We build assembly and test machines for electronics and medical-device plants, and most of them need a straight powered axis inside the cleanroom.
We want one enclosed linear module, a powered table on a straight guide, that fits our common frame and cabinet.

1. Volume is 400 a year. This is a mid-range product: price counts, but not at the expense of clean running.
2. Travel is 450 mm at up to 500 mm/s, always level. The table must return to a position within ±0.02 mm.
3. It carries 150 kg, with the centre of mass up to 150 mm above the load face and 100 mm off the middle either way. It also pushes 1,000 N continuously along the travel.
4. Our cabinet's drive runs one 750 W, 3,000 rpm servo motor on 200 V.
5. Room, with everything attached: 1,070 mm long, 270 mm wide, 160 mm above the mounting face. Our beam ends 45 mm past the last bolts; beyond it, 110 mm below the mounting face is free.
6. Mass is at most 45 kg, for two people to lift.
7. The beam has eight M8 screws from below, in two rows 182 mm apart at 200 mm pitch. Two 8 mm pins stand in one row, 500 mm apart, the first 50 mm past the first bolt.
8. Tool plates have two rows of M8 screws, 182 mm apart, at 45 and 90 mm either side of the middle, and an 8 mm pin in the middle of each row.
9. Air beside the running module must stay within ISO 14644-1 class 5. We provide extraction through a 10 mm tube to a G1/4 port.
10. We wipe the table daily: no screw heads on its top.
11. Greasing must not need any cover opened.
12. Home and both ends of travel are signalled at 24 V through one M12 plug.
13. Running into the end at full load and speed, with the power cut, must leave the module usable.

# The design

**What the loads ask**

The motor gives 750 W / 314 rad/s = 2.4 N m, and three times that at peak. Pushing 1,000 N at 500 mm/s takes 500 W, so the power suffices if the transmission is efficient. The harder case is the run-in at the end of travel. With 150 kg of load and about 8 kg of moving parts, the table holds 158 × 0.5² / 2 = 20 J, and whatever spins adds to that.

**Screw or belt to move the table**

A toothed belt pulling the table over a 48 mm pulley needs 1,000 N × 0.024 m = 24 N m, ten times what the motor gives, so it needs a gearbox. Its stretch and tooth play also go straight into the position.

A ball screw avoids both. The lead follows from the brief: 5 mm would need 6,000 rpm, and 20 mm would need 1,000 × 0.02 / (2π × 0.85) = 3.7 N m. A lead of 10 mm gives exactly 500 mm/s at 3,000 rpm and 2.4 × 2π / 0.01 × 0.85 = 1,280 N, with 3,800 N at peak.

I take a 25 mm screw. Fixed at one end and supported at the other over 819 mm, with a 21.5 mm root, it may, as far as whirling goes, run at up to about 15.1 × 10⁷ × 21.5 / 819² = 4,800 rpm, a fifth below its whirling speed and well above 3,000.

**Where the motor goes**

In line, the motor adds about 60 mm of coupling and its own 138 mm. With the suction elbow that makes about 1,110 mm, over the limit. Beside the body it makes the module more than 300 mm wide, and on top it stands about 210 mm high. The free space past the beam is the place left.

The motor therefore lies under the base, 110 mm below the screw, with its back 22 mm clear of the beam. Two 30-tooth pulleys and a 370 mm belt, 5 mm pitch and 20 mm wide, link them 1:1. Here belt play hardly matters: 0.1 mm on a 150 mm pitch circumference moves the table 0.007 mm.

**Guiding an off-centre load**

Two size 25 rails lie 140 mm apart, each with two blocks 130 mm apart. One block per rail would have to resist tipping over its own 59 mm steel body.

The worst block load comes in the run-in, at about 20 m/s² (worked out below). Tipping gives 150 × 20 × 0.206 / (2 × 0.13) = 2.4 kN. Weight adds 0.4 kN and the offsets 0.6 and 0.5 kN, so about 3.9 kN vertically, with 1.2 kN sideways. The blocks are rated 16.3 kN.

Both rails are cramped against shoulders milled in the base. The carriage has a shoulder for the blocks of one rail and leaves those of the other 0.3 mm free, so that they find their place on their rail before they are screwed tight.

**Sealing a slot that the table passes through**

Bellows would close the slot, but they pump air through their folds at every stroke. I use a stationary strip of hard-rolled 301 stainless, 162 mm wide and 0.15 mm thick, over a 147 mm opening. Magnetic tape in the side covers holds its edges down.

The middle of the table passes underneath. A pressing roller at each end holds the strip low, and two lifting rollers raise it by 16 mm to clear the table's bridge, with ramps of about 19°. At a bend radius of 60 mm the strip sees 190,000 × 0.15 / 120 = 240 MPa, low for hard-rolled spring stock.

A spring of 7.6 N/mm, squeezed 6.5 mm, sets the strip to 50 N; clamps then fix it. Air enters round the belt cover, passes a 12 mm vent into the body and leaves through the G1/4 port at the other end.

**Holding the screw and stopping the carriage**

A pair of 7203 angular contact bearings takes thrust at the drive end, greased for life between two seals. A 6203 floats at the idle end, so the screw can lengthen as it warms.

Screw, rotor and pulleys have about 4.5 × 10⁻⁴ kg m², or 22 J at 314 rad/s. The total is 42 J. Two urethane buffers at each end take 22 J each in 13 mm of squeeze, with about 6.6 kN together. Seen from the table, the spinning parts weigh 178 kg, so the deceleration is 6,600 / (158 + 178) = 20 m/s².

The buffers sit 50 mm above the housing's seat. The resulting 330 N m pulls 4.6 kN on each of the two inner M6 screws, 34 mm from the tipping edge; the outer two, at 8 mm, take the small rest. That is about half of a normal preload.

**A table top without screw heads**

The folded steel table cover is located by the table's pads. Four threaded studs are welded under its top and screwed from below, through the roller brackets. At assembly a long bit reaches these screws through four holes in the base, which rubber plugs then close.

**Processes for 400 a year**

Base, side covers, carriage and table keep one section over their length. 400 bases take 344 m of profile, which pays for a die; the seats get extra stock and are milled. Housings and end plates are milled from 6061 plate, since each has a bore or a spigot that must lie true to its other faces. Table cover, belt cover, flag and small plates are laser cut, and folded where needed. The volume would not repay moulds or stamping dies. Aluminium keeps the body liftable.

Motor, screw with machined ends, rails, blocks, bearings, pulleys, belt, buffers and sensors are bought.

**Leads, signals and grease**

Nothing electrical rides on the table, so there is no cable chain. Three slotted photo sensors are clamped along a slot in the base's side, and a flag on the table passes through them. Their leads run in the lower groove to one M12 plug in the underside. The motor leads end in their own plugs.

One nipple on the table's side feeds a distributor on the carriage, and five tubes lead from there to the nut and the four blocks.

**Assembly and service**

1. Sensor harness, rails, blocks and carriage.
2. Fixed housing, screw and bearing pair, then the idle housing. The nut's screws are tightened last, through holes in the idle housing, so the nut finds the screw's line first.
3. Grease tubes, table and lifting rollers.
4. Motor plate, strip, pressing rollers, table cover and side covers.
5. Motor, belt, belt cover, sensors and flag.

The belt is reached by removing four screws. A countersunk screw in the bottom edge of the motor plate tensions it.

**Check against the brief**

- Volume: met by the chosen processes. Price: not costed; to be done before release.
- Travel: met, 450 mm plus 8 mm at each end. Speed: 500 mm/s, with no margin at rated motor speed; met if the bought ball nut is rated for 25 mm × 3,000 rpm = 75,000, which its specification must still ask for.
- Repeatability: not shown. Each kelvin that the screw alone warms moves the far position by 724 × 11.5 × 10⁻⁶ = 0.008 mm, so 2.4 K use up the 0.02 mm, and the nut is specified without preload. A preloaded nut and a correction for heat must be settled, then tested.
- Load: met at the guide blocks, about 5 kN against 16.3 kN. The sag of the base, which overhangs its last bolts by 205 mm, is to be tested. Push: met, 1,280 N against 1,000 N, if seals, bearings and guides drag by less than 280 N; to be measured.
- Drive: met, 750 W at 200 V.
- Room: met in length and height, 967 mm long, 136.5 mm above the mounting face and 94 mm below it. Width is open: 245 mm with the motor's plugs leaves 25 mm for their mating plugs and leads, which must still be laid out.
- Mass: met by estimate. The first estimate was 33 kg, but the pieces add up nearer 37 kg; to be weighed.
- Beam and tool patterns: met, M8 rows 182 mm apart on both, beam pins 500 mm apart.
- Air cleanliness: to be tested.
- Table top: met, no screw heads.
- Greasing: met.
- Signals: met. The end sensors switch 2 and 3 mm past the stroke.
- Run-in: to be tested. The buffers' 44 J leaves only 2 J in hand; if the weighed parts use that up, larger buffers must go in.

Some weak spots remain. Braking at peak torque takes about 10 mm, but only 5 to 6 mm remain between an end sensor and its buffer, so the buffer takes the rest. A motor that still drives into the buffers is not covered: 3,800 N over 13 mm adds 49 J. This stays open until the buyer confirms that the drive stops pushing and brakes at an end sensor. There is no holding brake, so the module is for level use only. The raised strip bows up under the table cover and could touch it if its tension were lost; the least safe tension is still to be worked out. In service the table cover comes off only after the side covers.

design.py (build123d, millimetres) builds the pieces and their assembly, and ends with product, the parts list, where each made piece names the folder of its shop programs. Its other words: bodies: what moves as one, the first standing still; joins: how the copies of a body hold; joints: a tree, each at 0 in the pose drawn; flexible: thin and springy; stops: copies that meet at the end of a range; couples: gears, screws, belts and cables; springs: their two ends; cables: drawn only; order: each copy with the way it comes from, and how far; show: about six seconds of the product at work; stands: false if it is held, hung or bolted down; mounted: what a wall, door or bench holds; bends: pressed aside as the other moves; carries: the load of its use; yearly: how many are made in a year; spec: the ratings, loads, sizes and flows of such a product; drives: what moves each axis; tools: tool points with their payload; unit: two parts of one bought reducer or screw; tolerances: datums, sizes and fits that matter, by piece. Part 1 of 3:

FILE: design.py
"""Enclosed cleanroom linear module, 450 stroke: ball screw, two rails, servo motor folded underneath.

x runs from the idle end of the base to its drive end, y from its middle, z from its underside.
"""
from math import acos, asin, atan2, cos, degrees, hypot, pi, radians, sin, sqrt, tan
from typing import NamedTuple

from build123d import *


# ---------------------------------------------------------------- body
LENGTH, WIDTH, HEIGHT = 860, 220, 112
SIDE = WIDTH / 2
SEAM_Z = 76                                    # base to side covers
FOOT_CHAMFER, DATUM_Z, DATUM_STEP = 3, 8, 0.5  # datum strip along the foot
GROOVE_Z0, GROOVE_LIP_Z, GROOVE_Z1, GROOVE_DEPTH, GROOVE_LIP = 8.5, 12.5, 18.5, 8, 2.8  # clamp groove
BAND_Z0, BAND_Z1, BAND_DEPTH = 27, 41.5, 0.8   # sunk band
SLOT_Z, SLOT_MOUTH, SLOT_H, SLOT_LIP, SLOT_DEPTH = 55, 4, 8, 2, 5.5  # sensor slot
WALL, WALL_THIN, WALL_STEP_Z = 10, 6, 47
LEDGE_W, LEDGE_H = 3, 3                        # the side cover butts on this ledge
FLOOR_T, BOX_Y, GUTTER_Z = 8, 46, 26
DUCT_Y0, DUCT_Y1, DUCT_Z0, DUCT_Z1 = 51, 82, 4.5, 18
SEAT_Z, SHOULDER_W, SHOULDER_H = 30, 4, 4      # each rail lies against a shoulder
MOUNT_Y, MOUNT_X0, MOUNT_PITCH, MOUNT_COUNT = 91, 55, 200, 4
WIRING_X, WIRING_W, WIRING_Y0, WIRING_Y1, WIRING_H, POCKET_R = 755, 24, -104.5, -52, 19, 5.5
PLUG_PLATE_W, PLUG_PLATE_Y0, PLUG_PLATE_Y1, PLUG_PLATE_PLAY, PLUG_SCREW_X, PLUG_SCREW_Y = 44, -105, -50, 0.3, 17, -90
PLUG_Y, PLUG_HEAD_W, PLUG_HEAD_L, PLUG_HEAD_H, PLUG_D, PLUG_L, PLUG_NUT_T = -66, 22, 18, 16, 12, 15, 3  # M12 connector, IEC 61076-2-101

COVER_T, COVER_R, OPENING = 4.5, 5, 73.5       # side covers; half the opening between them
COVER_LIP_R = 1.5                              # leads the lip in under the strip's edge
COVER_L = LENGTH - 0.8                         # sawn, with play between the end plates
COVER_SCREW_Y, COVER_SCREW_PITCH, COVER_SCREW_Z, COVER_NOTCH_W = 106, 300, 106.5, 8
END_SCREW_X, END_SCREW_Y = 9, 87.5
TAPE_W, TAPE_T, TAPE_Y, TAPE_L, TAPE_GROOVE = 5, 1.5, 78, 820, 1.7  # magnetic tape
STRIP_W, STRIP_T = 162, 0.15
STRIP_TAKE_UP = 2                              # slots under the drive end's clamp
CLAMP_W, CLAMP_L, CLAMP_T, CLAMP_SCREW_Y = 18, 164, 3, 66.5

IDLE_PLATE_T, MOTOR_PLATE_T, PLATE_CHAMFER, EDGE_R = 10, 20, 3.5, 0.5
NOTCH_R, NECK_R = 2.6, 6.5                     # inside corners of the plates
NUT_NOTCH_DEPTH = 7                            # deeper than the sensor slot, so that a sensor nut passes the round corners
SPIGOT_H = 1.5
PORT_Y, PORT_Z = 76.5, 53
PORT_THREAD, PORT_PITCH, PORT_CORE = 13.157, 1.337, 11.8  # G1/4
KNEE_H, KNEE_LEG = 15.5, 25                    # suction elbow

# ---------------------------------------------------------------- guides
RAIL_Y, RAIL_W, RAIL_H, RAIL_L, RAIL_X0, RAIL_PITCH, RAIL_END = 70, 23, 18, 760, 45, 60, 20  # size 25 profile rail
RAIL_GRIP = 9
BLOCK_X, BLOCK_W, BLOCK_L, BLOCK_STEEL, BLOCK_H, BLOCK_GAP, BLOCK_HOLES = 65, 48, 83, 59, 33, 7, 35
BLOCK_PORT_Z = 26
BLOCK_FLOAT = 0.3                              # the blocks of the second rail find their place under the carriage

# ---------------------------------------------------------------- carriage and table
STROKE, OVERTRAVEL, TABLE_X = 450, 8, 670
CARRIAGE_L, DECK_Y, DECK_T, DECK_SHOULDER = 200, 95, 17, 3
DECK_Z = SEAT_Z + BLOCK_H
BOSS_Y, BOSS_Z0, BOSS_Z1, NUT_CORE = 33, 35, 88, 39.8
WEB_Y, WEB_T = 63, 16                          # the table's webs reach down between the side covers to the carriage
TABLE_Z, BRIDGE_Z, PAD_Z = 113, 123.5, 136.5
TABLE_W, PAD_L, PAD_Y = 203, 200, 82
PAD_HOLE_Y, PAD_HOLE_PITCH = 91, 45
BRIDGE_T, BRIDGE_X, BRIDGE_END_Z = 8, 86, 119  # the bridge steps down under the strip's ramps
WINDOW_X, WINDOW_Y, WINDOW_Z, TABLE_R = 68, 56, 111, 5.5  # for the lifting rollers
TABLE_SCREW_X, TABLE_SCREW_Z = (25, 68), 104   # the heads lie deep in the webs, below the strip at its lowest
BRACKET_W, BRACKET_STEP_X, BRACKET_X = 12, 101, 145  # roller brackets
TANG_X, TANG_T, TANG_PLAY, TANG_R, TANG_SCREW_X = 54, 6, 0.15, 3.5, (61, 80)  # a bracket's tang lies in a pocket under the pad
HOOD_L, HOOD_Z, HOOD_H, HOOD_GAP = 298, 135, 21.5, 0.4  # table cover
HOOD_SCREW_X, HOOD_SCREW_SINK = 120, 5.5       # four M4 from below, through the brackets
BUSH_D, BUSH_L, BUSH_FLANGE_D, BUSH_FLANGE_T, BUSH_THREAD = 6, 10, 7.5, 0.8, 6.5  # weld studs with inner thread, ISO 13918 IT
DRIVER_HOLE, HOLE_PLUG_L = 8, 6                # in the base, under the table cover's screws
SHEET_T, BEND_R, CORNER_GAP = 1.5, 1.5, 0.2    # all folded pieces
BEND_OUT = BEND_R + SHEET_T
BRACKET_Z = HOOD_Z - SHEET_T - BUSH_L          # the table cover's studs stand on the brackets

# ---------------------------------------------------------------- strip rollers
PRESS_X, LIFT_X, LIFT, RAMP_R = 138, 80, 16, 60
PRESS_GAP = 0.6                                # the pressing rollers never pinch the strip on the side covers
ROLLER_D, ROLLER_BORE, ROLLER_GAP, ROLLER_PLAY = 16, 10, 1.5, 0.2
ROLLER_BEARING_D, ROLLER_BEARING_W, ROLLER_PRESS = 13, 5, 0.08  # 686 ZZ
AXLE_D, AXLE_BAR, AXLE_FLATS, AXLE_SEAT, AXLE_SCREW = 6, 8, 3, 10, BRACKET_W / 2  # the flat ends lie in open slots of table and brackets
PRESS_Y = PAD_HOLE_Y - BRACKET_W / 2           # the pressing rollers reach past both edges of the strip
PRESS_Z, LIFT_Z = HEIGHT + STRIP_T + PRESS_GAP + ROLLER_D / 2, HEIGHT + LIFT - ROLLER_D / 2
RAMP_X = PRESS_X + sqrt(PRESS_GAP * (2 * (RAMP_R - STRIP_T) - ROLLER_D - PRESS_GAP))  # where the strip leaves the side covers
RAMP_ANGLE = degrees(asin(2 * RAMP_R / hypot(RAMP_X - LIFT_X, 2 * RAMP_R - LIFT)) - atan2(2 * RAMP_R - LIFT, RAMP_X - LIFT_X))
RAMP_TANGENT = RAMP_R * tan(radians(RAMP_ANGLE / 2))

# ---------------------------------------------------------------- strip tensioner
TAB_X, TAB_W, TAB_Z, TAB_R, TAB_RELIEF = LENGTH - 4, 12, 92, 10, 1  # the strip's end, rolled down under the clamp
DRAW_Z, DRAW_BLOCK_L, DRAW_FLOOR_Z, DRAW_PLAY, DRAW_POCKET_L = 99, 18, 89, 0.5, 30
SPRING_WIRE, SPRING_D, SPRING_COILS, SPRING_FREE, SPRING_L = 1, 7, 6, 18.5, 12  # 50 N when the draw screw's head is flush
SPRING_SINK = SPRING_L + 4

# ---------------------------------------------------------------- greasing: one nipple on the table feeds the nut and the four blocks
GREASE_X, GREASE_Z, TUBE_D = 12.5, (TABLE_Z + BRIDGE_Z) / 2, 4
TUBE_GROOVE_W, TUBE_GROOVE_H, TUBE_GROOVE_Y = 7, 8.5, 78
HATCH_L, HATCH_Y0, HATCH_Y1 = 40, 10, 50       # in the bridge, for the fingers that plug the tube in
FEEDER_L, FEEDER_W, FEEDER_H, FEEDER_EAR_T, FEEDER_SCREW_Y = 44, 36, 20, 3, 24
FEEDER_PORT_Y, FEEDER_PORT_Z, FEEDER_PORT_L = 12, 14, 4
ELBOW_H, ELBOW_LEG, NIPPLE_H, NIPPLE_BARB = 9, 15, 12, 16

# ---------------------------------------------------------------- screw and its bearings
SCREW_Z, SCREW_D, LEAD, ROOT_D, JOURNAL_D, SEAT_D = 61, 25, 10, 21.5, 17, 15
NUT_D, NUT_L, NUT_FLANGE_D, NUT_FLANGE_T, NUT_FLATS, NUT_CIRCLE = 40, 85, 62, 12, 48, 51  # DIN 69051 form B
NUT_SEAT_D = NUT_D + 0.4                       # the nut finds the screw's line before its flange is drawn tight
BEARING_D, BEARING_W = 40, 12                  # 6203 and 7203
SEAL_D, SEAL_W, SEAL_SEAT, FIXED_BORE = 32, 4, 5, 28  # shaft seals 24 x 32 x 4 shut the pair's grease in, for life
HOUSING_T = 42
HOUSING_FOOT_Y, HOUSING_FOOT_Z, HOUSING_WAIST_Y, HOUSING_BEAM_Y, HOUSING_BEAM_Z = 80, 45, 69, 96, 93
HOUSING_SCREW_Y, HOUSING_DOWEL_Y, HOUSING_SCREW_INSET, HOUSING_SCREW_SINK = 57, 74, 8, 6.5
END_PLATE_SCREWS, END_PLATE_SCREW_SINK = ((27, 37), (27, 100), (77, 100)), 8  # y and z on each side: a low row and a high one
SCREW_X0, IDLE_BEARING_X, IDLE_BORE_DEPTH, IDLE_BORE = 3, 7, 20, 38
PAIR_DEPTH = 28
PAIR_X = LENGTH - PAIR_DEPTH
RETAINER_D, RETAINER_T, RETAINER_BORE, RETAINER_CIRCLE, RETAINER_GAP = 62, 8, 30, 51, 0.8  # the gap outlasts the pair's width tolerance
RETAINER_SPIGOT = PAIR_DEPTH - 2 * BEARING_W + RETAINER_GAP
SPACER_D, SPACER_BORE, SPACER_L, SPACER_RAMP_L, SPACER_RAMP_H = 24, 17.1, 11, 1.5, 0.5
LOCK_NUT_D, LOCK_NUT_L = 28, 13
LOCK_NUT_X = PAIR_X + 2 * BEARING_W + SPACER_L
BUFFER_Y, BUFFER_Z, BUFFER_D, POST_AF = 46, 80, 30, 22  # a pair of buffers takes the 42 J of full load and speed in 13 of squeeze, with 6.6 kN
BUFFER_L = LENGTH - HOUSING_T - (TABLE_X + OVERTRAVEL + CARRIAGE_L / 2)
POST_L = TABLE_X - STROKE - OVERTRAVEL - CARRIAGE_L / 2 - HOUSING_T - BUFFER_L
STUD_D, STUD_L, POST_RELIEF_D, POST_RELIEF_W = 8, 14, 6.2, 2.65
PILOT_PLAY, LEAD_IN = 0.06, 0.5
DOWEL_D, DOWEL_L, DOWEL_SEAT, DOWEL_FLOAT = 6, 16, 10, 0.5
DOWEL_DEPTH, DOWEL_TIGHT = DOWEL_L - DOWEL_SEAT + 1, DOWEL_D - 0.03  # tight in base and carriage; housings and table slip over them, and lift off again
JOURNAL_PRESS = 0.01                           # k5 seat of the floating bearing, which its circlip holds too

# ---------------------------------------------------------------- motor and belt stage
CENTRES = 110
MOTOR_Z = SCREW_Z - CENTRES
MOTOR_W, MOTOR_FLANGE_T, MOTOR_STATOR_X, MOTOR_L = 80, 8, 100, 138
MOTOR_PILOT, MOTOR_CIRCLE, MOTOR_SHAFT_D, MOTOR_SHAFT_L = 70, 90, 19, 35  # 80 frame servo face
MOTOR_HOLE = MOTOR_CIRCLE / 2 * cos(pi / 4)
POWER_X, ENCODER_X, LEAD_END_Y = -70, -121, 97
CASE_W, CASE_Z0, CASE_Z1 = 116, -94, 106       # belt cover, and the plate under it
CASE_SCREW_Y, CASE_SCREW_INSET, PILLAR_L, PILLAR_THREAD, CASE_GAP = 49.5, 12, 50, 13, 0.3
TENSION_UP, TENSION_DOWN, COUNTERSUNK_HEAD, COUNTERSINK = 4, 2, 8.96, 9.2
LOCK_PLATE_W, LOCK_PLATE_T, LOCK_PLATE_BORE, LOCK_PLATE_R = 76, 8, 56, 6
RECESS_DEPTH, VENT_D, VENT_Z = 10, 12, 19      # the vent lets the suction port empty the belt cover too
PLATE_SCREW_Y, PLATE_SCREW_Z, PLATE_SCREW_SINK = 40, 20, 7
TEETH, BELT_PITCH, BELT_W, BELT_BACK = 30, 5, 20, 1.7  # HTD 5M
PULLEY_D, FLANK_ANGLE, PULLEY_GROOVE, BELT_TOOTH = 46.6, 6, (2.2, 1.6, 0.48), (2.06, 1.49, 0.43)  # HTD 5M: depth, main radius, radius at the land
PULLEY_FACE, RIM_D, RIM_T, HUB_D, HUB_L = 22, 54, 2, 36, 14
PULLEY_X = LENGTH + MOTOR_PLATE_T + RIM_T
SET_SCREW_Z = PULLEY_FACE + RIM_T + HUB_L / 2
KEY_L = 25
KEYS = {MOTOR_SHAFT_D: (6, 3.5, 2.8), SEAT_D: (5, 3, 2.3)}  # DIN 6885: width, depth in the shaft, depth in the hub
MOTOR_KEY_X, SCREW_KEY_X = LENGTH + 19.5, PULLEY_X + 21
SCREW_X1 = PULLEY_X + 37

# ---------------------------------------------------------------- sensors and flag
SENSOR_X = (210, 654, 681)                     # far limit, home, near limit
SENSOR_HOLES, SENSOR_EAR_T, SENSOR_TOP, SENSOR_BOTTOM, SENSOR_PIN = 19, 3, 16, 8.5, 3
SENSOR_NUT_L, SENSOR_NUT_W, SENSOR_NUT_T = 26, 7, 3
CONNECTOR_W, CONNECTOR_T, CONNECTOR_L = 13, 5, 12
FLAG_W, FLAG_TOP, FLAG_STEP_Z, FLAG_Y, FLAG_SHOULDER_Z, TONGUE_W, TONGUE_Z = 70, 133, 119, 120, 85, 16, 64
FLAG_SCREW_X, FLAG_SCREW_Z, FLAG_CORNER = 25, 126.5, 2
BEAM_Y = SIDE - FLAG_Y + SHEET_T / 2           # middle of a sensor's slot, from its ears

FLOOR = -CASE_Z0                               # motor plate and belt cover reach lowest
PITCHES = {3: 0.5, 4: 0.7, 5: 0.8, 6: 1, 8: 1.25}
UP, DOWN, FORE, AFT, LEFT, RIGHT = (0, 0, 1), (0, 0, -1), (1, 0, 0), (-1, 0, 0), (0, 1, 0), (0, -1, 0)
BOTH = (-1, 1)
ON_FLOOR = (Align.CENTER, Align.CENTER, Align.MIN)


# ================================================================ outlines and holes
def trace(corners):
    """Lines (start, end) and arcs (start, end, centre, anticlockwise) round corners (u, v) or (u, v, radius)."""
    turns = []
    for before, corner, after in zip(corners[-1:] + corners[:-1], corners, corners[1:] + corners[:1]):
        point, radius = complex(*corner[:2]), corner[2] if len(corner) > 2 else 0
        back, on = (complex(*other[:2]) - point for other in (before, after))
        back, on = back / abs(back), on / abs(on)
        half = acos(max(-1, min(1, (back / on).real))) / 2
        if not radius:
            turns.append((point, point))
            continue
        centre = point + (back + on) / abs(back + on) * radius / sin(half)
        turns.append((point + back * radius / tan(half), point + on * radius / tan(half), centre, (back / on).imag > 0))
    steps = []
    for turn, following in zip(turns, turns[1:] + turns[:1]):
        steps += [turn] * (len(turn) > 2) + [(turn[1], following[0])] * (abs(turn[1] - following[0]) > 1e-6)
    return steps


def sketch(corners, plane=Plane.XY):
    with BuildSketch(plane) as drawn:
        with BuildLine():
            for start, end, *arc in trace(corners):
                if arc:
                    chord = (start + end) / 2 - arc[0]
                    middle = arc[0] + chord / abs(chord) * abs(start - arc[0])
                    ThreePointArc(*((p.real, p.imag) for p in (start, middle, end)))
                else:
                    Line((start.real, start.imag), (end.real, end.imag))
        make_face()
    return drawn.sketch


def flipped(half):
    return [(-u, *rest) for u, *rest in reversed(half)]


def symmetric(half):
    return half + flipped(half)


def quartered(quarter):
    return symmetric([(u, -v, *rest) for u, v, *rest in reversed(quarter)] + quarter)


def oblong(u0, u1, v0, v1, radius=0):
    return [(u1, v0, radius), (u1, v1, radius), (u0, v1, radius), (u0, v0, radius)]


def ring(circle, angles):
    return [(circle / 2 * cos(radians(a)), circle / 2 * sin(radians(a))) for a in angles]


def turned(profile, mode=Mode.ADD):
    """A solid of revolution about z, from corners (radius, z)."""
    return revolve(sketch(profile, Plane.XZ), Axis.Z, mode=mode)


class Holes(NamedTuple):
    """Like holes, entered from the side that `facing` points to. Threads are plain, at the major diameter."""
    kind: str
    d: float
    depth: float
    facing: tuple
    points: list
    core: float      # the drill
    drilled: float   # depth of its full diameter
    pitch: float = 0
    pointed: bool = False
    through: bool = False
    lead: float = 0  # chamfer at the mouth


def drilled(d, depth, facing, points, countersink=None):
    return Holes("drill", d, depth, facing, points, d, depth, through=True, lead=((countersink or d) - d) / 2)


def sunk(d, depth, facing, points):
    return Holes("counterbore", d, depth, facing, points, d, depth)


def reamed(d, depth, facing, points, through=False):
    return Holes("ream", d, depth, facing, points, round(d - 0.2, 1), depth + (not through), 0, not through, through, LEAD_IN)


def dowel_seats(points):
    """A dowel is pressed down to the flat floor."""
    return reamed(DOWEL_TIGHT, DOWEL_SEAT - 0.5, UP, points)._replace(drilled=DOWEL_SEAT, pointed=False)


def tapped(d, depth, facing, points, through=False, pitch=None, core=None, flat=False):
    pitch = pitch or PITCHES[d]
    return Holes("tap", d, depth, facing, points, core or round(d - pitch + 0.01, 1), depth if through else depth + 1.6 * pitch, pitch, not (through or flat), through)


def drill(patterns):
    """Cuts the patterns into the part that is being built."""
    for holes in patterns.values():
        r, core, lead = holes.d / 2, holes.core / 2, holes.lead
        profile = [(0, 0), (r + lead, 0), (r, -lead), (r, -holes.depth), (core, -holes.depth), (core, -holes.drilled), (0, -holes.drilled - holes.pointed * core / tan(radians(59)))]
        profile = [p for k, p in enumerate(profile) if p != profile[k - 1] and not (holes.through and k in (4, 5))]
        with BuildPart(mode=Mode.PRIVATE) as cutter:
            turned(profile)
        with Locations(*(Plane(point, z_dir=holes.facing) for point in holes.points)):
            add(cutter.part, mode=Mode.SUBTRACT)


def bore(d, x0, x1, y, z, lead_ins=BOTH):
    """A bore along x, with a lead-in at its low (-1) and its high (1) end."""
    low, high = (LEAD_IN * (end in lead_ins) for end in BOTH)
    profile = [(x0, 0), (x0, d / 2 + low), (x0 + low, d / 2), (x1 - high, d / 2), (x1, d / 2 + high), (x1, 0)]
    profile = [p for k, p in enumerate(profile) if p != profile[k - 1]]
    revolve(sketch(profile, Plane((0, y, z))), Axis((0, y, z), FORE), mode=Mode.SUBTRACT)


def along_x(corners, x0, x1, mode=Mode.ADD):
    """Extrudes a section (y, z) from x0 to x1."""
    extrude(sketch(corners, Plane.YZ.offset(x0)), x1 - x0, dir=FORE, mode=mode)


def along_y(corners, y0, y1, mode=Mode.ADD):
    """Extrudes a section (x, z) from y0 to y1."""
    extrude(sketch(corners, Plane.XZ.offset(-y0)), y1 - y0, dir=LEFT, mode=mode)


def along_z(corners, z0, z1, mode=Mode.ADD):
    """Extrudes an outline (x, y) from z0 to z1."""
    extrude(sketch(corners, Plane.XY.offset(z0)), z1 - z0, dir=UP, mode=mode)


def dowel_slot(x, y, more=0):
    """The second dowel of a pair only clocks the piece: it floats along y"""
    r = DOWEL_D / 2 + more
    return oblong(x - r, x + r, y - r - DOWEL_FLOAT, y + r + DOWEL_FLOAT, r)


def cut_dowel_slot(x, y, z0, z1):
    along_z(dowel_slot(x, y), z0, z1, Mode.SUBTRACT)
    loft([sketch(dowel_slot(x, y, LEAD_IN), Plane.XY.offset(z0)), sketch(dowel_slot(x, y), Plane.XY.offset(z0 + LEAD_IN))], ruled=True, mode=Mode.SUBTRACT)


# ================================================================ base and covers
RAIL_SCREW_X = [RAIL_X0 + RAIL_END + k * RAIL_PITCH for k in range((RAIL_L - 2 * RAIL_END) // RAIL_PITCH + 1)]
HOUSING_SCREWS = [(x, s * HOUSING_SCREW_Y) for x in (HOUSING_SCREW_INSET, HOUSING_T - HOUSING_SCREW_INSET) for s in BOTH]
HOUSING_DOWELS = [(x, s * HOUSING_DOWEL_Y) for x in (HOUSING_T / 2, LENGTH - HOUSING_T / 2) for s in BOTH]
COVER_SCREW_X = (-COVER_SCREW_PITCH, 0, COVER_SCREW_PITCH)
SHOULDER_Y = RAIL_Y + RAIL_W / 2
WIRING_POCKET = oblong(WIRING_X - WIRING_W / 2, WIRING_X + WIRING_W / 2, WIRING_Y0, WIRING_Y1, POCKET_R)
PLUG_RECESS = oblong(WIRING_X - PLUG_PLATE_W / 2 - PLUG_PLATE_PLAY, WIRING_X + PLUG_PLATE_W / 2 + PLUG_PLATE_PLAY, PLUG_PLATE_Y0 - PLUG_PLATE_PLAY, PLUG_PLATE_Y1 + PLUG_PLATE_PLAY, POCKET_R)
PLUG_SCREWS = [(s * PLUG_SCREW_X, PLUG_SCREW_Y) for s in BOTH]
DUCTS = [oblong(*sorted((s * DUCT_Y0, s * DUCT_Y1)), DUCT_Z0, DUCT_Z1, 2) for s in BOTH]
HOOD_SCREWS = [(s * HOOD_SCREW_X, t * PAD_HOLE_Y) for s in BOTH for t in BOTH]
BASE_HOLES = {
    "mounting threads": tapped(8, 16, DOWN, [(MOUNT_X0 + k * MOUNT_PITCH, s * MOUNT_Y, 0) for s in BOTH for k in range(MOUNT_COUNT)])._replace(lead=LEAD_IN),
    "mounting dowels": reamed(8, 12, DOWN, [(MOUNT_X0 + k * MOUNT_PITCH, MOUNT_Y, 0) for k in (0.25, MOUNT_COUNT - 1.25)]),
    "ways for a driver to the table cover": drilled(DRIVER_HOLE, GUTTER_Z + 1, DOWN, [(TABLE_X + x, y, 0) for x, y in HOOD_SCREWS], countersink=DRIVER_HOLE + 2 * LEAD_IN),
    "plug plate screws": tapped(4, 11, DOWN, [(WIRING_X + x, y, SHEET_T) for x, y in PLUG_SCREWS]),
    "rail screws": tapped(6, SEAT_Z - DUCT_Z1, UP, [(x, s * RAIL_Y, SEAT_Z) for s in BOTH for x in RAIL_SCREW_X], through=True),
    "housing screws": tapped(6, SEAT_Z - DUCT_Z1, UP, [(x0 + x, y, SEAT_Z) for x0 in (0, LENGTH - HOUSING_T) for x, y in HOUSING_SCREWS], through=True),
    "housing dowels": dowel_seats([(x, y, SEAT_Z) for x, y in HOUSING_DOWELS]),
    "side cover screws": tapped(4, 11, UP, [(LENGTH / 2 + x, s * COVER_SCREW_Y, SEAM_Z) for s in BOTH for x in COVER_SCREW_X]),
}


def base_section(stock=0):
    """Finished, or as extruded with stock on the underside, the seams, the rail seats and their shoulders."""
    datum, groove, lip, band = SIDE - DATUM_STEP, SIDE - GROOVE_DEPTH, SIDE - GROOVE_LIP, SIDE - BAND_DEPTH
    slot, slot_lip, wall, thin, shoulder = SIDE - SLOT_DEPTH, SIDE - SLOT_LIP, SIDE - WALL, SIDE - WALL_THIN, SHOULDER_Y - stock
    z0, z1, z2, z3 = (SLOT_Z + h / 2 for h in (-SLOT_H, -SLOT_MOUTH, SLOT_MOUTH, SLOT_H))
    return symmetric([
        (datum - FOOT_CHAMFER - stock, -stock), (datum, FOOT_CHAMFER), (datum, DATUM_Z), (SIDE, DATUM_Z),
        (SIDE, GROOVE_LIP_Z, 0.5), (lip, GROOVE_LIP_Z, 0.5), (lip, GROOVE_Z0, 0.5), (groove, GROOVE_Z0, 0.5), (groove, GROOVE_Z1, 0.5), (SIDE, GROOVE_Z1, 0.5),
        (SIDE, BAND_Z0), (band, BAND_Z0), (band, BAND_Z1), (SIDE, BAND_Z1),
        (SIDE, z1, 0.5), (slot_lip, z1), (slot_lip, z0), (slot, z0, 0.4), (slot, z3, 0.4), (slot_lip, z3), (slot_lip, z2), (SIDE, z2, 0.5),
        (SIDE, SEAM_Z + stock), (wall, SEAM_Z + stock), (wall, SEAM_Z + LEDGE_H, 0.5), (wall - LEDGE_W, SEAM_Z + LEDGE_H, 1), (wall - LEDGE_W, SEAM_Z - LEDGE_H, 2), (wall, SEAM_Z - LEDGE_H - LEDGE_W, 2),
        (wall, WALL_STEP_Z, 2), (thin, WALL_STEP_Z - WALL + WALL_THIN, 2), (thin, GUTTER_Z, 4), (SHOULDER_Y + SHOULDER_W, GUTTER_Z, 2), (SHOULDER_Y + SHOULDER_W, SEAT_Z + SHOULDER_H, 1),
        (shoulder, SEAT_Z + SHOULDER_H), (shoulder, SEAT_Z + stock), (BOX_Y, SEAT_Z + stock), (BOX_Y, FLOOR_T, 5)])


def make_base():
    with BuildPart() as base:
        along_x(base_section(), 0, LENGTH)
        for duct in DUCTS:
            along_x(duct, 0, LENGTH, Mode.SUBTRACT)
        along_z(WIRING_POCKET, 0, WIRING_H, Mode.SUBTRACT)  # takes the sensor plug's head, and opens into the clamp groove
        along_z(PLUG_RECESS, 0, SHEET_T, Mode.SUBTRACT)
        drill(BASE_HOLES)
    return base.part


PLUG_PLATE_OUTLINE = oblong(-PLUG_PLATE_W / 2, PLUG_PLATE_W / 2, PLUG_PLATE_Y0, PLUG_PLATE_Y1, POCKET_R)
PLUG_PLATE_HOLES = [((0, PLUG_Y), PLUG_D + 0.3), *((centre, 4.5) for centre in PLUG_SCREWS)]


def make_plug_plate():
    """Carries the sensor plug and shuts the wiring pocket"""
    with BuildPart() as plate:
        along_z(PLUG_PLATE_OUTLINE, 0, SHEET_T)
        for centre, d in PLUG_PLATE_HOLES:
            with Locations(centre):
                Hole(d / 2)
    return plate.part


SIDE_COVER_SECTION = [
    (SIDE - WALL, SEAM_Z), (SIDE, SEAM_Z), (SIDE, HEIGHT, COVER_R),
    (TAPE_Y + TAPE_W / 2, HEIGHT), (TAPE_Y + TAPE_W / 2, HEIGHT - TAPE_GROOVE), (TAPE_Y - TAPE_W / 2, HEIGHT - TAPE_GROOVE), (TAPE_Y - TAPE_W / 2, HEIGHT),
    (OPENING, HEIGHT, COVER_LIP_R), (OPENING, HEIGHT - COVER_T, EDGE_R), (SIDE - WALL, HEIGHT - COVER_T, 2)]
HEAD_NOTCHES = [oblong(x - COVER_NOTCH_W / 2, x + COVER_NOTCH_W / 2, COVER_SCREW_Y - COVER_NOTCH_W / 2, SIDE + 2 * COVER_NOTCH_W, COVER_NOTCH_W / 2) for x in COVER_SCREW_X]
SIDE_COVER_HOLES = {
    "screws to the base": drilled(4.5, COVER_SCREW_Z - SEAM_Z, UP, [(x, COVER_SCREW_Y, COVER_SCREW_Z) for x in COVER_SCREW_X]),
    "screws to the housings": drilled(4.5, COVER_T, UP, [(s * (LENGTH / 2 - END_SCREW_X), END_SCREW_Y, HEIGHT) for s in BOTH]),
}


def make_side_cover():
    with BuildPart() as cover:
        along_x(SIDE_COVER_SECTION, -COVER_L / 2, COVER_L / 2)
        for notch in HEAD_NOTCHES:
            along_z(notch, COVER_SCREW_Z, HEIGHT, Mode.SUBTRACT)
        drill(SIDE_COVER_HOLES)
    return cover.part


CLAMP_SCREWS = [(x, s * CLAMP_SCREW_Y) for x in (END_SCREW_X, LENGTH - END_SCREW_X) for s in BOTH]
STRIP_END, RELIEF_X = LENGTH - STRIP_TAKE_UP, TAB_X - TAB_R - TAB_RELIEF


def strip_slot(x, y):
    return oblong(x - 4.5 / 2 - STRIP_TAKE_UP, x + 4.5 / 2 + STRIP_TAKE_UP, y - 4.5 / 2, y + 4.5 / 2, 4.5 / 2)


def make_sealing_strip():
    """A flat spring strip, drawn as the rollers bend it."""
    def skin(up):
        shift = up * tan(radians(RAMP_ANGLE / 2))
        foot, crest = RAMP_X - RAMP_TANGENT + shift, LIFT_X + RAMP_TANGENT + shift
        hump = symmetric([(foot, up, RAMP_R - up), (crest, LIFT + up, RAMP_R + up)])
        return [(STRIP_END, up), *((TABLE_X + x, z, r) for x, z, r in hump), (0, up)]
    with BuildPart() as strip:
        along_y(skin(STRIP_T) + skin(0)[::-1], -STRIP_W / 2, STRIP_W / 2)
        with Locations(*CLAMP_SCREWS[:2]):
            Hole(4.5 / 2)
        for x, y in CLAMP_SCREWS[2:]:
            along_z(strip_slot(x, y), 0, STRIP_T, Mode.SUBTRACT)
        for s in BOTH:  # the tab, which hangs over the draw block
            along_z(oblong(RELIEF_X, LENGTH, s * TAB_W / 2, s * (TAB_W / 2 + TAB_RELIEF), TAB_RELIEF / 2), 0, STRIP_T, Mode.SUBTRACT)
        along_z(oblong(TAB_X - TAB_R, LENGTH, -TAB_W / 2, TAB_W / 2), 0, STRIP_T, Mode.SUBTRACT)
        along_y([(TAB_X - TAB_R, STRIP_T), (TAB_X + STRIP_T, STRIP_T, TAB_R + STRIP_T), (TAB_X + STRIP_T, TAB_Z - HEIGHT),
                 (TAB_X, TAB_Z - HEIGHT), (TAB_X, 0, TAB_R), (TAB_X - TAB_R, 0)], -TAB_W / 2, TAB_W / 2)
        drill({"draw screw": drilled(4.5, STRIP_T, FORE, [(TAB_X + STRIP_T, 0, DRAW_Z - HEIGHT)])})
    return strip.part


DRAW_BLOCK_OUTLINE = [(0, DRAW_FLOOR_Z, 1), (0, HEIGHT - DRAW_PLAY, TAB_R), (-DRAW_BLOCK_L, HEIGHT - DRAW_PLAY, 1), (-DRAW_BLOCK_L, DRAW_FLOOR_Z, 1)]
DRAW_BLOCK_HOLES = {"draw screw": tapped(4, 14, FORE, [(0, DRAW_Z, TAB_W / 2)])}


def make_draw_block():
    """Slides in a pocket of the fixed housing, behind the strip's tab; its y points up"""
    with BuildPart() as block:
        along_z(DRAW_BLOCK_OUTLINE, 0, TAB_W)
        drill(DRAW_BLOCK_HOLES)
    return block.part


def make_draw_spring():
    """Under the head of the draw screw; it sets the strip's tension"""
    with BuildPart() as spring:
        turned(oblong(SPRING_D / 2 - SPRING_WIRE, SPRING_D / 2, 0, SPRING_L))
    return spring.part


CLAMP_OUTLINE = oblong(-CLAMP_W / 2, CLAMP_W / 2, -CLAMP_L / 2, CLAMP_L / 2, 1.5)


def make_strip_clamp():
    with BuildPart() as clamp:
        along_z(CLAMP_OUTLINE, 0, CLAMP_T)
        with Locations(*((0, s * CLAMP_SCREW_Y) for s in BOTH)):
            Hole(4.5 / 2)
    return clamp.part


# ================================================================ end plates and housings
def plate_edge(band):
    """One side of an end plate, notched at both grooves of the base."""
    ramp = BAND_DEPTH / tan(radians(30))
    sunk_band = [(SIDE, BAND_Z0 - ramp / 2), (SIDE - BAND_DEPTH, BAND_Z0 + ramp / 2, NOTCH_R), (SIDE - BAND_DEPTH, BAND_Z1 - ramp / 2, NOTCH_R), (SIDE, BAND_Z1 + ramp / 2)]
    return [
        (SIDE - PLATE_CHAMFER, 0), (SIDE, PLATE_CHAMFER),
        (SIDE, GROOVE_Z0, EDGE_R), (SIDE - GROOVE_DEPTH, GROOVE_Z0, NOTCH_R), (SIDE - GROOVE_DEPTH, GROOVE_Z1, NOTCH_R), (SIDE, GROOVE_Z1, EDGE_R),
        *(sunk_band if band else []),
        (SIDE, SLOT_Z - SLOT_H / 2, EDGE_R), (SIDE - NUT_NOTCH_DEPTH, SLOT_Z - SLOT_H / 2, NOTCH_R), (SIDE - NUT_NOTCH_DEPTH, SLOT_Z + SLOT_H / 2, NOTCH_R), (SIDE, SLOT_Z + SLOT_H / 2, EDGE_R),
        (SIDE, HEIGHT - PLATE_CHAMFER), (SIDE - PLATE_CHAMFER, HEIGHT)]


NOTCHES = [(GROOVE_Z0, GROOVE_Z1, GROOVE_DEPTH), (SLOT_Z - SLOT_H / 2, SLOT_Z + SLOT_H / 2, NUT_NOTCH_DEPTH)]
PLATE_SCREWS = [(s * PLATE_SCREW_Y, SCREW_Z + t * PLATE_SCREW_Z) for s, t in ((-1, -1), (1, -1), (1, 1), (-1, 1))]
IDLE_PLATE_SCREWS = [(s * y, z) for s in BOTH for y, z in END_PLATE_SCREWS]
IDLE_PLATE_OUTLINE = symmetric(plate_edge(band=True))
IDLE_PLATE_HOLES = {
    "screws from the housing": tapped(4, 7.1, FORE, [(0, y, z) for y, z in IDLE_PLATE_SCREWS], flat=True),
    "suction port": tapped(PORT_THREAD, IDLE_PLATE_T, AFT, [(-IDLE_PLATE_T, PORT_Y, PORT_Z)], through=True, pitch=PORT_PITCH, core=PORT_CORE),
}


def make_idle_end_plate():
    with BuildPart() as plate:
        along_x(IDLE_PLATE_OUTLINE, -IDLE_PLATE_T, 0)
        with BuildSketch(Plane.YZ), Locations((0, SCREW_Z)):  # spigot in the bearing bore
            Circle((BEARING_D - PILOT_PLAY) / 2)
        extrude(amount=SPIGOT_H)
        chamfer(plate.edges().group_by(Axis.X)[-1], LEAD_IN)
        drill(IDLE_PLATE_HOLES)
    return plate.part


MOTOR_SCREWS = [(s * MOTOR_HOLE, MOTOR_Z + t * MOTOR_HOLE) for s, t in ((-1, -1), (1, -1), (1, 1), (-1, 1))]
CASE_SCREWS = [(s * CASE_SCREW_Y, z) for s in BOTH for z in (CASE_Z0 + CASE_SCREW_INSET, CASE_Z1 - CASE_SCREW_INSET)]
MOTOR_PLATE_OUTLINE = symmetric([(CASE_W / 2, CASE_Z0, 2), (CASE_W / 2, 0, NECK_R), *plate_edge(band=False)])
RECESS = oblong(-LOCK_PLATE_W / 2 - 0.3, LOCK_PLATE_W / 2 + 0.3, MOTOR_Z - LOCK_PLATE_W / 2 - TENSION_DOWN, MOTOR_Z + LOCK_PLATE_W / 2 + TENSION_UP, LOCK_PLATE_R)
TENSION_X = MOTOR_PLATE_T - RECESS_DEPTH + LOCK_PLATE_T / 2


def tension_slot(d, y, z):
    return oblong(y - d / 2, y + d / 2, z - d / 2 - TENSION_DOWN, z + d / 2 + TENSION_UP, d / 2)


PILOT_SLOT = tension_slot(MOTOR_PILOT + 0.2, 0, MOTOR_Z)
MOTOR_SLOTS = [tension_slot(6.6, y, z) for y, z in MOTOR_SCREWS]
MOTOR_PLATE_HOLES = {
    "screw heads": sunk(11, PLATE_SCREW_SINK, FORE, [(MOTOR_PLATE_T, y, z) for y, z in PLATE_SCREWS]),
    "screws to the housing": drilled(6.6, MOTOR_PLATE_T - PLATE_SCREW_SINK, FORE, [(MOTOR_PLATE_T - PLATE_SCREW_SINK, y, z) for y, z in PLATE_SCREWS]),
    "belt cover spacers": tapped(4, 10, FORE, [(MOTOR_PLATE_T, y, z) for y, z in CASE_SCREWS], flat=True)._replace(drilled=MOTOR_PLATE_T),
    "tension screw": drilled(4.5, MOTOR_Z - LOCK_PLATE_W / 2 - TENSION_DOWN - CASE_Z0, DOWN, [(TENSION_X, 0, CASE_Z0)], countersink=COUNTERSINK),
    "draw spring": sunk(SPRING_D + 0.5, SPRING_SINK, FORE, [(MOTOR_PLATE_T, 0, DRAW_Z)]),
    "draw screw": drilled(4.5, MOTOR_PLATE_T - SPRING_SINK, FORE, [(MOTOR_PLATE_T - SPRING_SINK, 0, DRAW_Z)]),
    "vent": drilled(VENT_D, MOTOR_PLATE_T, FORE, [(MOTOR_PLATE_T, 0, VENT_Z)]),
}


def make_motor_plate():
    """Closes the drive end and reaches below the base to carry the motor."""
    with BuildPart() as plate:
        along_x(MOTOR_PLATE_OUTLINE, 0, MOTOR_PLATE_T)
        bore(RETAINER_D, 0, MOTOR_PLATE_T, 0, SCREW_Z)
        along_x(RECESS, MOTOR_PLATE_T - RECESS_DEPTH, MOTOR_PLATE_T, Mode.SUBTRACT)
        for slot in (PILOT_SLOT, *MOTOR_SLOTS):
            along_x(slot, 0, MOTOR_PLATE_T, Mode.SUBTRACT)
        drill(MOTOR_PLATE_HOLES)
    return plate.part


HOUSING_OUTLINE = symmetric([
    (HOUSING_FOOT_Y, SEAT_Z, 1), (HOUSING_FOOT_Y, HOUSING_FOOT_Z, 1), (HOUSING_WAIST_Y, HOUSING_FOOT_Z, NECK_R),
    (HOUSING_WAIST_Y, HOUSING_BEAM_Z, NECK_R), (HOUSING_BEAM_Y, HOUSING_BEAM_Z, 1), (HOUSING_BEAM_Y, HEIGHT)])
HOUSING_CROWN_Y = OPENING - 0.5
RETAINER_SCREWS = ring(RETAINER_CIRCLE, range(45, 360, 90))
NUT_SCREWS = ring(NUT_CIRCLE, (-45, 0, 45, 135, 180, 225))
DRAW_POCKET = oblong(-TAB_W, DRAW_POCKET_L, -TAB_W / 2 - DRAW_PLAY, TAB_W / 2 + DRAW_PLAY, POCKET_R)
# A housing's origin lies in the face toward its end plate, and x points into the body.
HOUSING_HOLES = {
    "screw heads": sunk(11, HOUSING_SCREW_SINK, UP, [(x, y, HEIGHT) for x, y in HOUSING_SCREWS]),
    "screws to the base": drilled(6.6, HEIGHT - HOUSING_SCREW_SINK - SEAT_Z, UP, [(x, y, HEIGHT - HOUSING_SCREW_SINK) for x, y in HOUSING_SCREWS]),
    "dowel": reamed(DOWEL_D, DOWEL_DEPTH, DOWN, [(HOUSING_T / 2, HOUSING_DOWEL_Y, SEAT_Z)]),
    "strip clamp screws": tapped(4, 10, UP, [(END_SCREW_X, s * CLAMP_SCREW_Y, HEIGHT) for s in BOTH]),
    "side cover screws": tapped(4, 9, UP, [(END_SCREW_X, s * END_SCREW_Y, HEIGHT - COVER_T) for s in BOTH]),
    "buffers": tapped(STUD_D, STUD_L + 2, FORE, [(HOUSING_T, s * BUFFER_Y, BUFFER_Z) for s in BOTH]),
}
IDLE_HOUSING_HOLES = HOUSING_HOLES | {
    "heads of the end plate screws": sunk(8, END_PLATE_SCREW_SINK, FORE, [(HOUSING_T, y, z) for y, z in IDLE_PLATE_SCREWS]),
    "screws to the end plate": drilled(4.5, HOUSING_T - END_PLATE_SCREW_SINK, FORE, [(HOUSING_T - END_PLATE_SCREW_SINK, y, z) for y, z in IDLE_PLATE_SCREWS]),
    "ways for a driver to the nut screws": drilled(7, HOUSING_T, AFT, [(0, y, SCREW_Z + z) for y, z in NUT_SCREWS]),
}
FIXED_HOUSING_HOLES = HOUSING_HOLES | {
    "motor plate screws": tapped(6, 13.5, AFT, [(0, y, z) for y, z in PLATE_SCREWS]),
    "retainer screws": tapped(5, 13, AFT, [(0, y, SCREW_Z + z) for y, z in RETAINER_SCREWS]),
}


def housing_block():
    along_x(HOUSING_OUTLINE, 0, HOUSING_T)
    for s in BOTH:  # steps for the side covers
        along_x(oblong(s * HOUSING_CROWN_Y, s * HOUSING_BEAM_Y, HEIGHT - COVER_T, HEIGHT), 0, HOUSING_T, Mode.SUBTRACT)
    cut_dowel_slot(HOUSING_T / 2, -HOUSING_DOWEL_Y, SEAT_Z, SEAT_Z + DOWEL_DEPTH)


def make_idle_housing():
    """The bearing's outer ring floats 1 short of the shoulder, which leaves room round the screw to lift the housing off its dowels"""
    with BuildPart() as housing:
        housing_block()
        bore(BEARING_D, 0, IDLE_BORE_DEPTH, 0, SCREW_Z, lead_ins=(-1,))
        bore(IDLE_BORE, IDLE_BORE_DEPTH, HOUSING_T, 0, SCREW_Z, lead_ins=())
        drill(IDLE_HOUSING_HOLES)
    return housing.part


def make_fixed_housing():
    """Takes the thrust of the screw, and holds the inner seal and the draw block"""
    with BuildPart() as housing:
        housing_block()
        bore(BEARING_D, 0, PAIR_DEPTH, 0, SCREW_Z, lead_ins=(-1,))
        bore(SEAL_D, PAIR_DEPTH, PAIR_DEPTH + SEAL_SEAT, 0, SCREW_Z, lead_ins=(-1,))
        bore(FIXED_BORE, PAIR_DEPTH + SEAL_SEAT, HOUSING_T, 0, SCREW_Z, lead_ins=())
        along_z(DRAW_POCKET, DRAW_FLOOR_Z, HEIGHT, Mode.SUBTRACT)
        drill(FIXED_HOUSING_HOLES)
    return housing.part


RETAINER_HOLES = {"screws": drilled(5.5, RETAINER_T, UP, [(x, y, RETAINER_T) for x, y in RETAINER_SCREWS])}


def make_bearing_retainer():
    """The spigot clamps the outer rings and holds the outer seal; the flange is the pilot for the motor plate"""
    spigot, flange, floor = (BEARING_D - PILOT_PLAY) / 2, (RETAINER_D - PILOT_PLAY) / 2, SEAL_SEAT - RETAINER_SPIGOT
    with BuildPart() as retainer:
        turned([(SEAL_D / 2 + LEAD_IN, -RETAINER_SPIGOT), (spigot - LEAD_IN, -RETAINER_SPIGOT), (spigot, LEAD_IN - RETAINER_SPIGOT), (spigot, 0),
                (flange, 0), (flange, RETAINER_T - LEAD_IN), (flange - LEAD_IN, RETAINER_T), (RETAINER_BORE / 2, RETAINER_T),
                (RETAINER_BORE / 2, floor), (SEAL_D / 2, floor), (SEAL_D / 2, LEAD_IN - RETAINER_SPIGOT)])
        drill(RETAINER_HOLES)
    return retainer.part


def make_bearing_spacer():
    """One on each side of the inner rings; a seal's lip rides up the ramp and runs on the ground outside"""
    inside, outside = SPACER_BORE / 2, SPACER_D / 2
    end = [(inside, LEAD_IN), (inside + LEAD_IN, 0), (outside - SPACER_RAMP_H, 0), (outside, SPACER_RAMP_L)]
    with BuildPart() as spacer:
        turned(end + [(r, SPACER_L - z) for r, z in reversed(end)])
    return spacer.part


POST_HOLES = {"buffer": tapped(STUD_D, STUD_L + 2, UP, [(0, 0, POST_L)])}


def make_idle_buffer_post():
    """Stands a buffer off the idle housing, to the end of the overtravel"""
    r = STUD_D / 2
    with BuildPart() as post:
        with BuildSketch():
            RegularPolygon(POST_AF / 2, 6, major_radius=False)
        extrude(amount=POST_L)
        turned([(0, 0), (POST_RELIEF_D / 2, 0), (POST_RELIEF_D / 2, -POST_RELIEF_W), (r, -POST_RELIEF_W), (r, 1 - STUD_L), (r - 1, -STUD_L), (0, -STUD_L)])
        drill(POST_HOLES)
    return post.part


# ================================================================ carriage and table
BLOCK_SCREWS = [(s * BLOCK_X + u * BLOCK_HOLES / 2, t * RAIL_Y + v * BLOCK_HOLES / 2) for t in BOTH for v in BOTH for s in BOTH for u in BOTH]
TABLE_SCREWS = [(x, t * WEB_Y) for t in BOTH for x in sorted(s * x for s in BOTH for x in TABLE_SCREW_X)]
TABLE_DOWELS = [(0, s * WEB_Y) for s in BOTH]
ANVIL_Y, ANVIL_Z = BUFFER_Y - BUFFER_D / 2, BUFFER_Z + BUFFER_D / 2  # the carriage meets the whole face of each buffer, and the table stands on its top
BLOCK_SHOULDER_Y = RAIL_Y - BLOCK_W / 2
NUT_SEAT_L = NUT_L - NUT_FLANGE_T + 2
CARRIAGE_HOLES = {
    "block screws": drilled(6.6, DECK_T, DOWN, [(x, y, DECK_Z) for x, y in BLOCK_SCREWS]),
    "heads of the inner block screws": sunk(11, ANVIL_Z - DECK_Z - DECK_T, UP, [(x, y, ANVIL_Z) for x, y in BLOCK_SCREWS if abs(y) < RAIL_Y]),
    "table screws": tapped(6, 13, UP, [(x, y, ANVIL_Z) for x, y in TABLE_SCREWS]),
    "table dowels": dowel_seats([(x, y, ANVIL_Z) for x, y in TABLE_DOWELS]),
    "distributor screws": tapped(4, 10, UP, [(0, s * FEEDER_SCREW_Y, BOSS_Z1) for s in BOTH]),
    "nut screws": tapped(6, 14.5, AFT, [(-CARRIAGE_L / 2, y, SCREW_Z + z) for y, z in NUT_SCREWS]),
}


def carriage_section(stock=0):
    """Finished, or as extruded with stock on the block seats, their shoulders and the seats of the table."""
    def half(shoulder):
        deck, web = DECK_Z + DECK_T, WEB_Y + WEB_T / 2
        return [
            (BOSS_Y, BOSS_Z0, 4), (BOSS_Y, DECK_Z - DECK_SHOULDER, 4), (shoulder, DECK_Z - DECK_SHOULDER), (shoulder, DECK_Z - stock), (DECK_Y, DECK_Z - stock), (DECK_Y, deck, 1),
            (web, deck, 4), (web, ANVIL_Z + stock), (ANVIL_Y, ANVIL_Z + stock), (ANVIL_Y, BOSS_Z1, 1)]
    return half(BLOCK_SHOULDER_Y + stock) + flipped(half(BLOCK_SHOULDER_Y + (stock or -BLOCK_FLOAT)))

def make_carriage():
    """Sits on the four blocks, holds the ball nut and carries the table"""
    with BuildPart() as carriage:
        along_x(carriage_section(), -CARRIAGE_L / 2, CARRIAGE_L / 2)
        bore(NUT_CORE, -CARRIAGE_L / 2, CARRIAGE_L / 2, 0, SCREW_Z, lead_ins=())
        bore(NUT_SEAT_D, -CARRIAGE_L / 2, NUT_SEAT_L - CARRIAGE_L / 2, 0, SCREW_Z, lead_ins=(-1,))
        drill(CARRIAGE_HOLES)
    return carriage.part


ROLLER_SEATS = {"pressing": (PRESS_X, PRESS_Y, PRESS_Z), "lifting": (LIFT_X, WINDOW_Y, LIFT_Z)}  # x, y of the cheek, z of the axis
PRESS_SEAT_Z, LIFT_SEAT_Z, AXLE_SLOT_W = PRESS_Z - AXLE_FLATS / 2, LIFT_Z - AXLE_FLATS / 2, AXLE_D + 0.2
RUN_OUT_X = PAD_L / 2 + 2 * TABLE_R + 2  # the pockets are open at the table's ends
BRIDGE_ENDS = [oblong(s * BRIDGE_X, s * RUN_OUT_X, -PAD_Y, PAD_Y, TABLE_R) for s in BOTH]
WINDOWS = [oblong(s * WINDOW_X, s * RUN_OUT_X, -WINDOW_Y, WINDOW_Y, TABLE_R) for s in BOTH]
AXLE_SLOTS = [oblong(s * LIFT_X - AXLE_SLOT_W / 2, s * LIFT_X + AXLE_SLOT_W / 2, t * (WINDOW_Y - AXLE_D), t * (WINDOW_Y + AXLE_SEAT + NOTCH_R), NOTCH_R) for s in BOTH for t in BOTH]
TANG_POCKETS = [oblong(s * (TANG_X - TANG_R), s * RUN_OUT_X, t * (PRESS_Y - TANG_PLAY), t * (PRESS_Y + BRACKET_W + TANG_PLAY), TANG_R) for s in BOTH for t in BOTH]
HATCH = oblong(GREASE_X - HATCH_L / 2, GREASE_X + HATCH_L / 2, HATCH_Y0, HATCH_Y1, TABLE_R)
TUBE_GROOVE = oblong(GREASE_X - TUBE_GROOVE_W / 2, GREASE_X + TUBE_GROOVE_W / 2, HATCH_Y1 - TUBE_GROOVE_W, TUBE_GROOVE_Y, TUBE_GROOVE_W / 2)
TABLE_HOLES = {
    "load threads": tapped(8, 13, UP, [(k * PAD_HOLE_PITCH, s * PAD_HOLE_Y, PAD_Z) for s in BOTH for k in (-2, -1, 1, 2)], flat=True)._replace(lead=LEAD_IN),
    "load dowels": reamed(8, 12, UP, [(0, s * PAD_HOLE_Y, PAD_Z) for s in BOTH]),
    "screw heads": sunk(11, BRIDGE_Z - TABLE_SCREW_Z, UP, [(x, y, BRIDGE_Z) for x, y in TABLE_SCREWS]),
    "screws to the carriage": drilled(6.6, TABLE_SCREW_Z - ANVIL_Z, DOWN, [(x, y, ANVIL_Z) for x, y in TABLE_SCREWS]),
    "carriage dowel": reamed(DOWEL_D, DOWEL_DEPTH, DOWN, [(0, WEB_Y, ANVIL_Z)]),
    "bracket screws": tapped(4, 8, DOWN, [(s * x, t * PAD_HOLE_Y, TABLE_Z + TANG_T) for s in BOTH for t in BOTH for x in TANG_SCREW_X]),
    "lifting axle screws": tapped(3, 6, UP, [(s * LIFT_X, t * (WINDOW_Y + AXLE_SCREW), LIFT_SEAT_Z) for s in BOTH for t in BOTH]),
    **{f"flag screws, {name}": tapped(4, 10, (0, t, 0), [(s * FLAG_SCREW_X, t * TABLE_W / 2, FLAG_SCREW_Z) for s in BOTH]) for t, name in zip(BOTH, ("right", "left"))},
    "grease nipple": tapped(6, 10, LEFT, [(GREASE_X, TABLE_W / 2, GREASE_Z)])._replace(drilled=TABLE_W / 2 - TUBE_GROOVE_Y + TUBE_GROOVE_W / 2),  # on the side away from the flag
}


def table_section(stock=0):
    """Finished, or as extruded with stock on the feet of the webs, and on the tops and inner sides of the pads."""
    web0, web1 = WEB_Y - WEB_T / 2, WEB_Y + WEB_T / 2
    return symmetric([
        (web0, BRIDGE_Z - BRIDGE_T, 3), (web0, ANVIL_Z - stock), (web1, ANVIL_Z - stock), (web1, TABLE_Z, 1), (TABLE_W / 2, TABLE_Z, EDGE_R),
        (TABLE_W / 2, PAD_Z + stock), (PAD_Y - stock, PAD_Z + stock), (PAD_Y - stock, BRIDGE_Z)])


def make_table():
    """A length of profile with two pads. The bridge between them passes under the strip, and its webs stand on the carriage"""
    with BuildPart() as table:
        along_x(table_section(), -PAD_L / 2, PAD_L / 2)
        for outlines, floor in ((BRIDGE_ENDS, BRIDGE_END_Z), (WINDOWS, WINDOW_Z), (AXLE_SLOTS, LIFT_SEAT_Z), ([HATCH], BRIDGE_Z - BRIDGE_T), ([TUBE_GROOVE], BRIDGE_Z - TUBE_GROOVE_H)):
            for outline in outlines:
                along_z(outline, floor, BRIDGE_Z, Mode.SUBTRACT)
        for pocket in TANG_POCKETS:
            along_z(pocket, TABLE_Z, TABLE_Z + TANG_T, Mode.SUBTRACT)
        cut_dowel_slot(0, -WEB_Y, ANVIL_Z, ANVIL_Z + DOWEL_DEPTH)
        drill(TABLE_HOLES)
    return table.part


BRACKET_HOLES = {
    "screws to the table": drilled(4.5, TANG_T, DOWN, [(x, 0, TABLE_Z) for x in TANG_SCREW_X], countersink=COUNTERSINK),
    "head of the cover screw": sunk(8, HOOD_SCREW_SINK, DOWN, [(HOOD_SCREW_X, 0, TABLE_Z)]),
    "cover screw": drilled(4.8, BRACKET_Z - TABLE_Z - HOOD_SCREW_SINK, DOWN, [(HOOD_SCREW_X, 0, TABLE_Z + HOOD_SCREW_SINK)]),
    "axle screw": tapped(3, PRESS_SEAT_Z - TABLE_Z, DOWN, [(PRESS_X, 0, TABLE_Z)], through=True),
}


def make_roller_bracket():
    """Bolted under one end of a pad; it carries an end of a pressing roller's axle and a corner of the table cover"""
    with BuildPart() as bracket:
        along_y(oblong(TANG_X, BRACKET_X, TABLE_Z, BRACKET_Z), -BRACKET_W / 2, BRACKET_W / 2)
        along_y(oblong(TANG_X, BRACKET_STEP_X, TABLE_Z + TANG_T, BRACKET_Z), -BRACKET_W / 2, BRACKET_W / 2, Mode.SUBTRACT)
        along_y(oblong(PRESS_X - AXLE_SLOT_W / 2, PRESS_X + AXLE_SLOT_W / 2, PRESS_SEAT_Z, BRACKET_Z), -BRACKET_W / 2, BRACKET_W / 2, Mode.SUBTRACT)
        drill(BRACKET_HOLES)
    return bracket.part


def fold_section(edge):
    """A quarter bend from a top face at z = 0 down into a wall whose outside lies at `edge`."""
    s = 1 if edge > 0 else -1
    return [(edge - s * BEND_OUT, 0), (edge, 0, BEND_OUT), (edge, -BEND_OUT), (edge - s * SHEET_T, -BEND_OUT), (edge - s * SHEET_T, -SHEET_T, BEND_R), (edge - s * BEND_OUT, -SHEET_T)]


def pan(length, width, depth, end_w, notch=(0, 0)):
    """A folded pan, open downward from z = 0. end_w: the width of its end walls; notch: half length, and y of its floor."""
    a, b = length / 2 - BEND_OUT, width / 2 - BEND_OUT
    along_z(oblong(-a, a, -b, b), -SHEET_T, 0)
    for s in BOTH:
        along_y(fold_section(s * length / 2), -b, b)
        along_y(oblong(s * (length / 2 - SHEET_T), s * length / 2, -depth, -BEND_OUT), -end_w / 2, end_w / 2)
        along_x(fold_section(s * width / 2), -a, a)
        along_x(oblong(s * (width / 2 - SHEET_T), s * width / 2, -depth, -BEND_OUT), -a - BEND_R + CORNER_GAP, a + BEND_R - CORNER_GAP)
        if notch[0]:
            along_z(oblong(-notch[0], notch[0], s * notch[1], s * width / 2), -depth, 0, Mode.SUBTRACT)


HOOD_END_W = TABLE_W - 2 * (SHEET_T + CORNER_GAP)  # the walls meet edge to edge, where one pass of a cutter breaks both
HOOD_NOTCH = (PAD_L / 2 + HOOD_GAP, PAD_Y - HOOD_GAP)
HOOD_PAN = (HOOD_L, TABLE_W, HOOD_H, HOOD_END_W, HOOD_NOTCH)
CASE_PAN = (CASE_Z1 - CASE_Z0, CASE_W, PILLAR_L + SHEET_T - CASE_GAP, CASE_W)  # its end walls close the corners
CASE_MID = (CASE_Z0 + CASE_Z1) / 2
CASE_HOLES, CASE_HOLE = [(z - CASE_MID, y) for y, z in CASE_SCREWS], 4.8


def make_table_cover():
    """The pads locate it. Four threaded studs are welded under its top, so that its screws leave the outside smooth"""
    with BuildPart() as cover:
        pan(*HOOD_PAN)
    return cover.part


def make_belt_cover():
    with BuildPart() as cover:
        pan(*CASE_PAN)
        with Locations(*CASE_HOLES):
            Hole(CASE_HOLE / 2)
    return cover.part


def roller(cheek):
    seat, end = (ROLLER_BEARING_D - ROLLER_PRESS) / 2, cheek - ROLLER_GAP
    half = [(end - ROLLER_BEARING_W, ROLLER_BORE / 2), (end - ROLLER_BEARING_W, seat), (end - LEAD_IN, seat), (end, seat + LEAD_IN), (end, ROLLER_D / 2 - LEAD_IN), (end - LEAD_IN, ROLLER_D / 2)]
    with BuildPart() as tube:
        turned([(r, z) for z, r in symmetric(half)])
    return tube.part


def make_pressing_roller():
    return roller(PRESS_Y)


def make_lifting_roller():
    return roller(WINDOW_Y)


def axle_stations(cheek):
    """From the middle to the shoulder, to the flats and to the end."""
    return cheek - ROLLER_GAP - ROLLER_BEARING_W - ROLLER_PLAY, cheek - ROLLER_GAP + LEAD_IN, cheek + AXLE_SEAT


def axle_holes(cheek):
    return {"screws": drilled(3.4, AXLE_FLATS, FORE, [(AXLE_FLATS / 2, 0, s * (cheek + AXLE_SCREW)) for s in BOTH])}
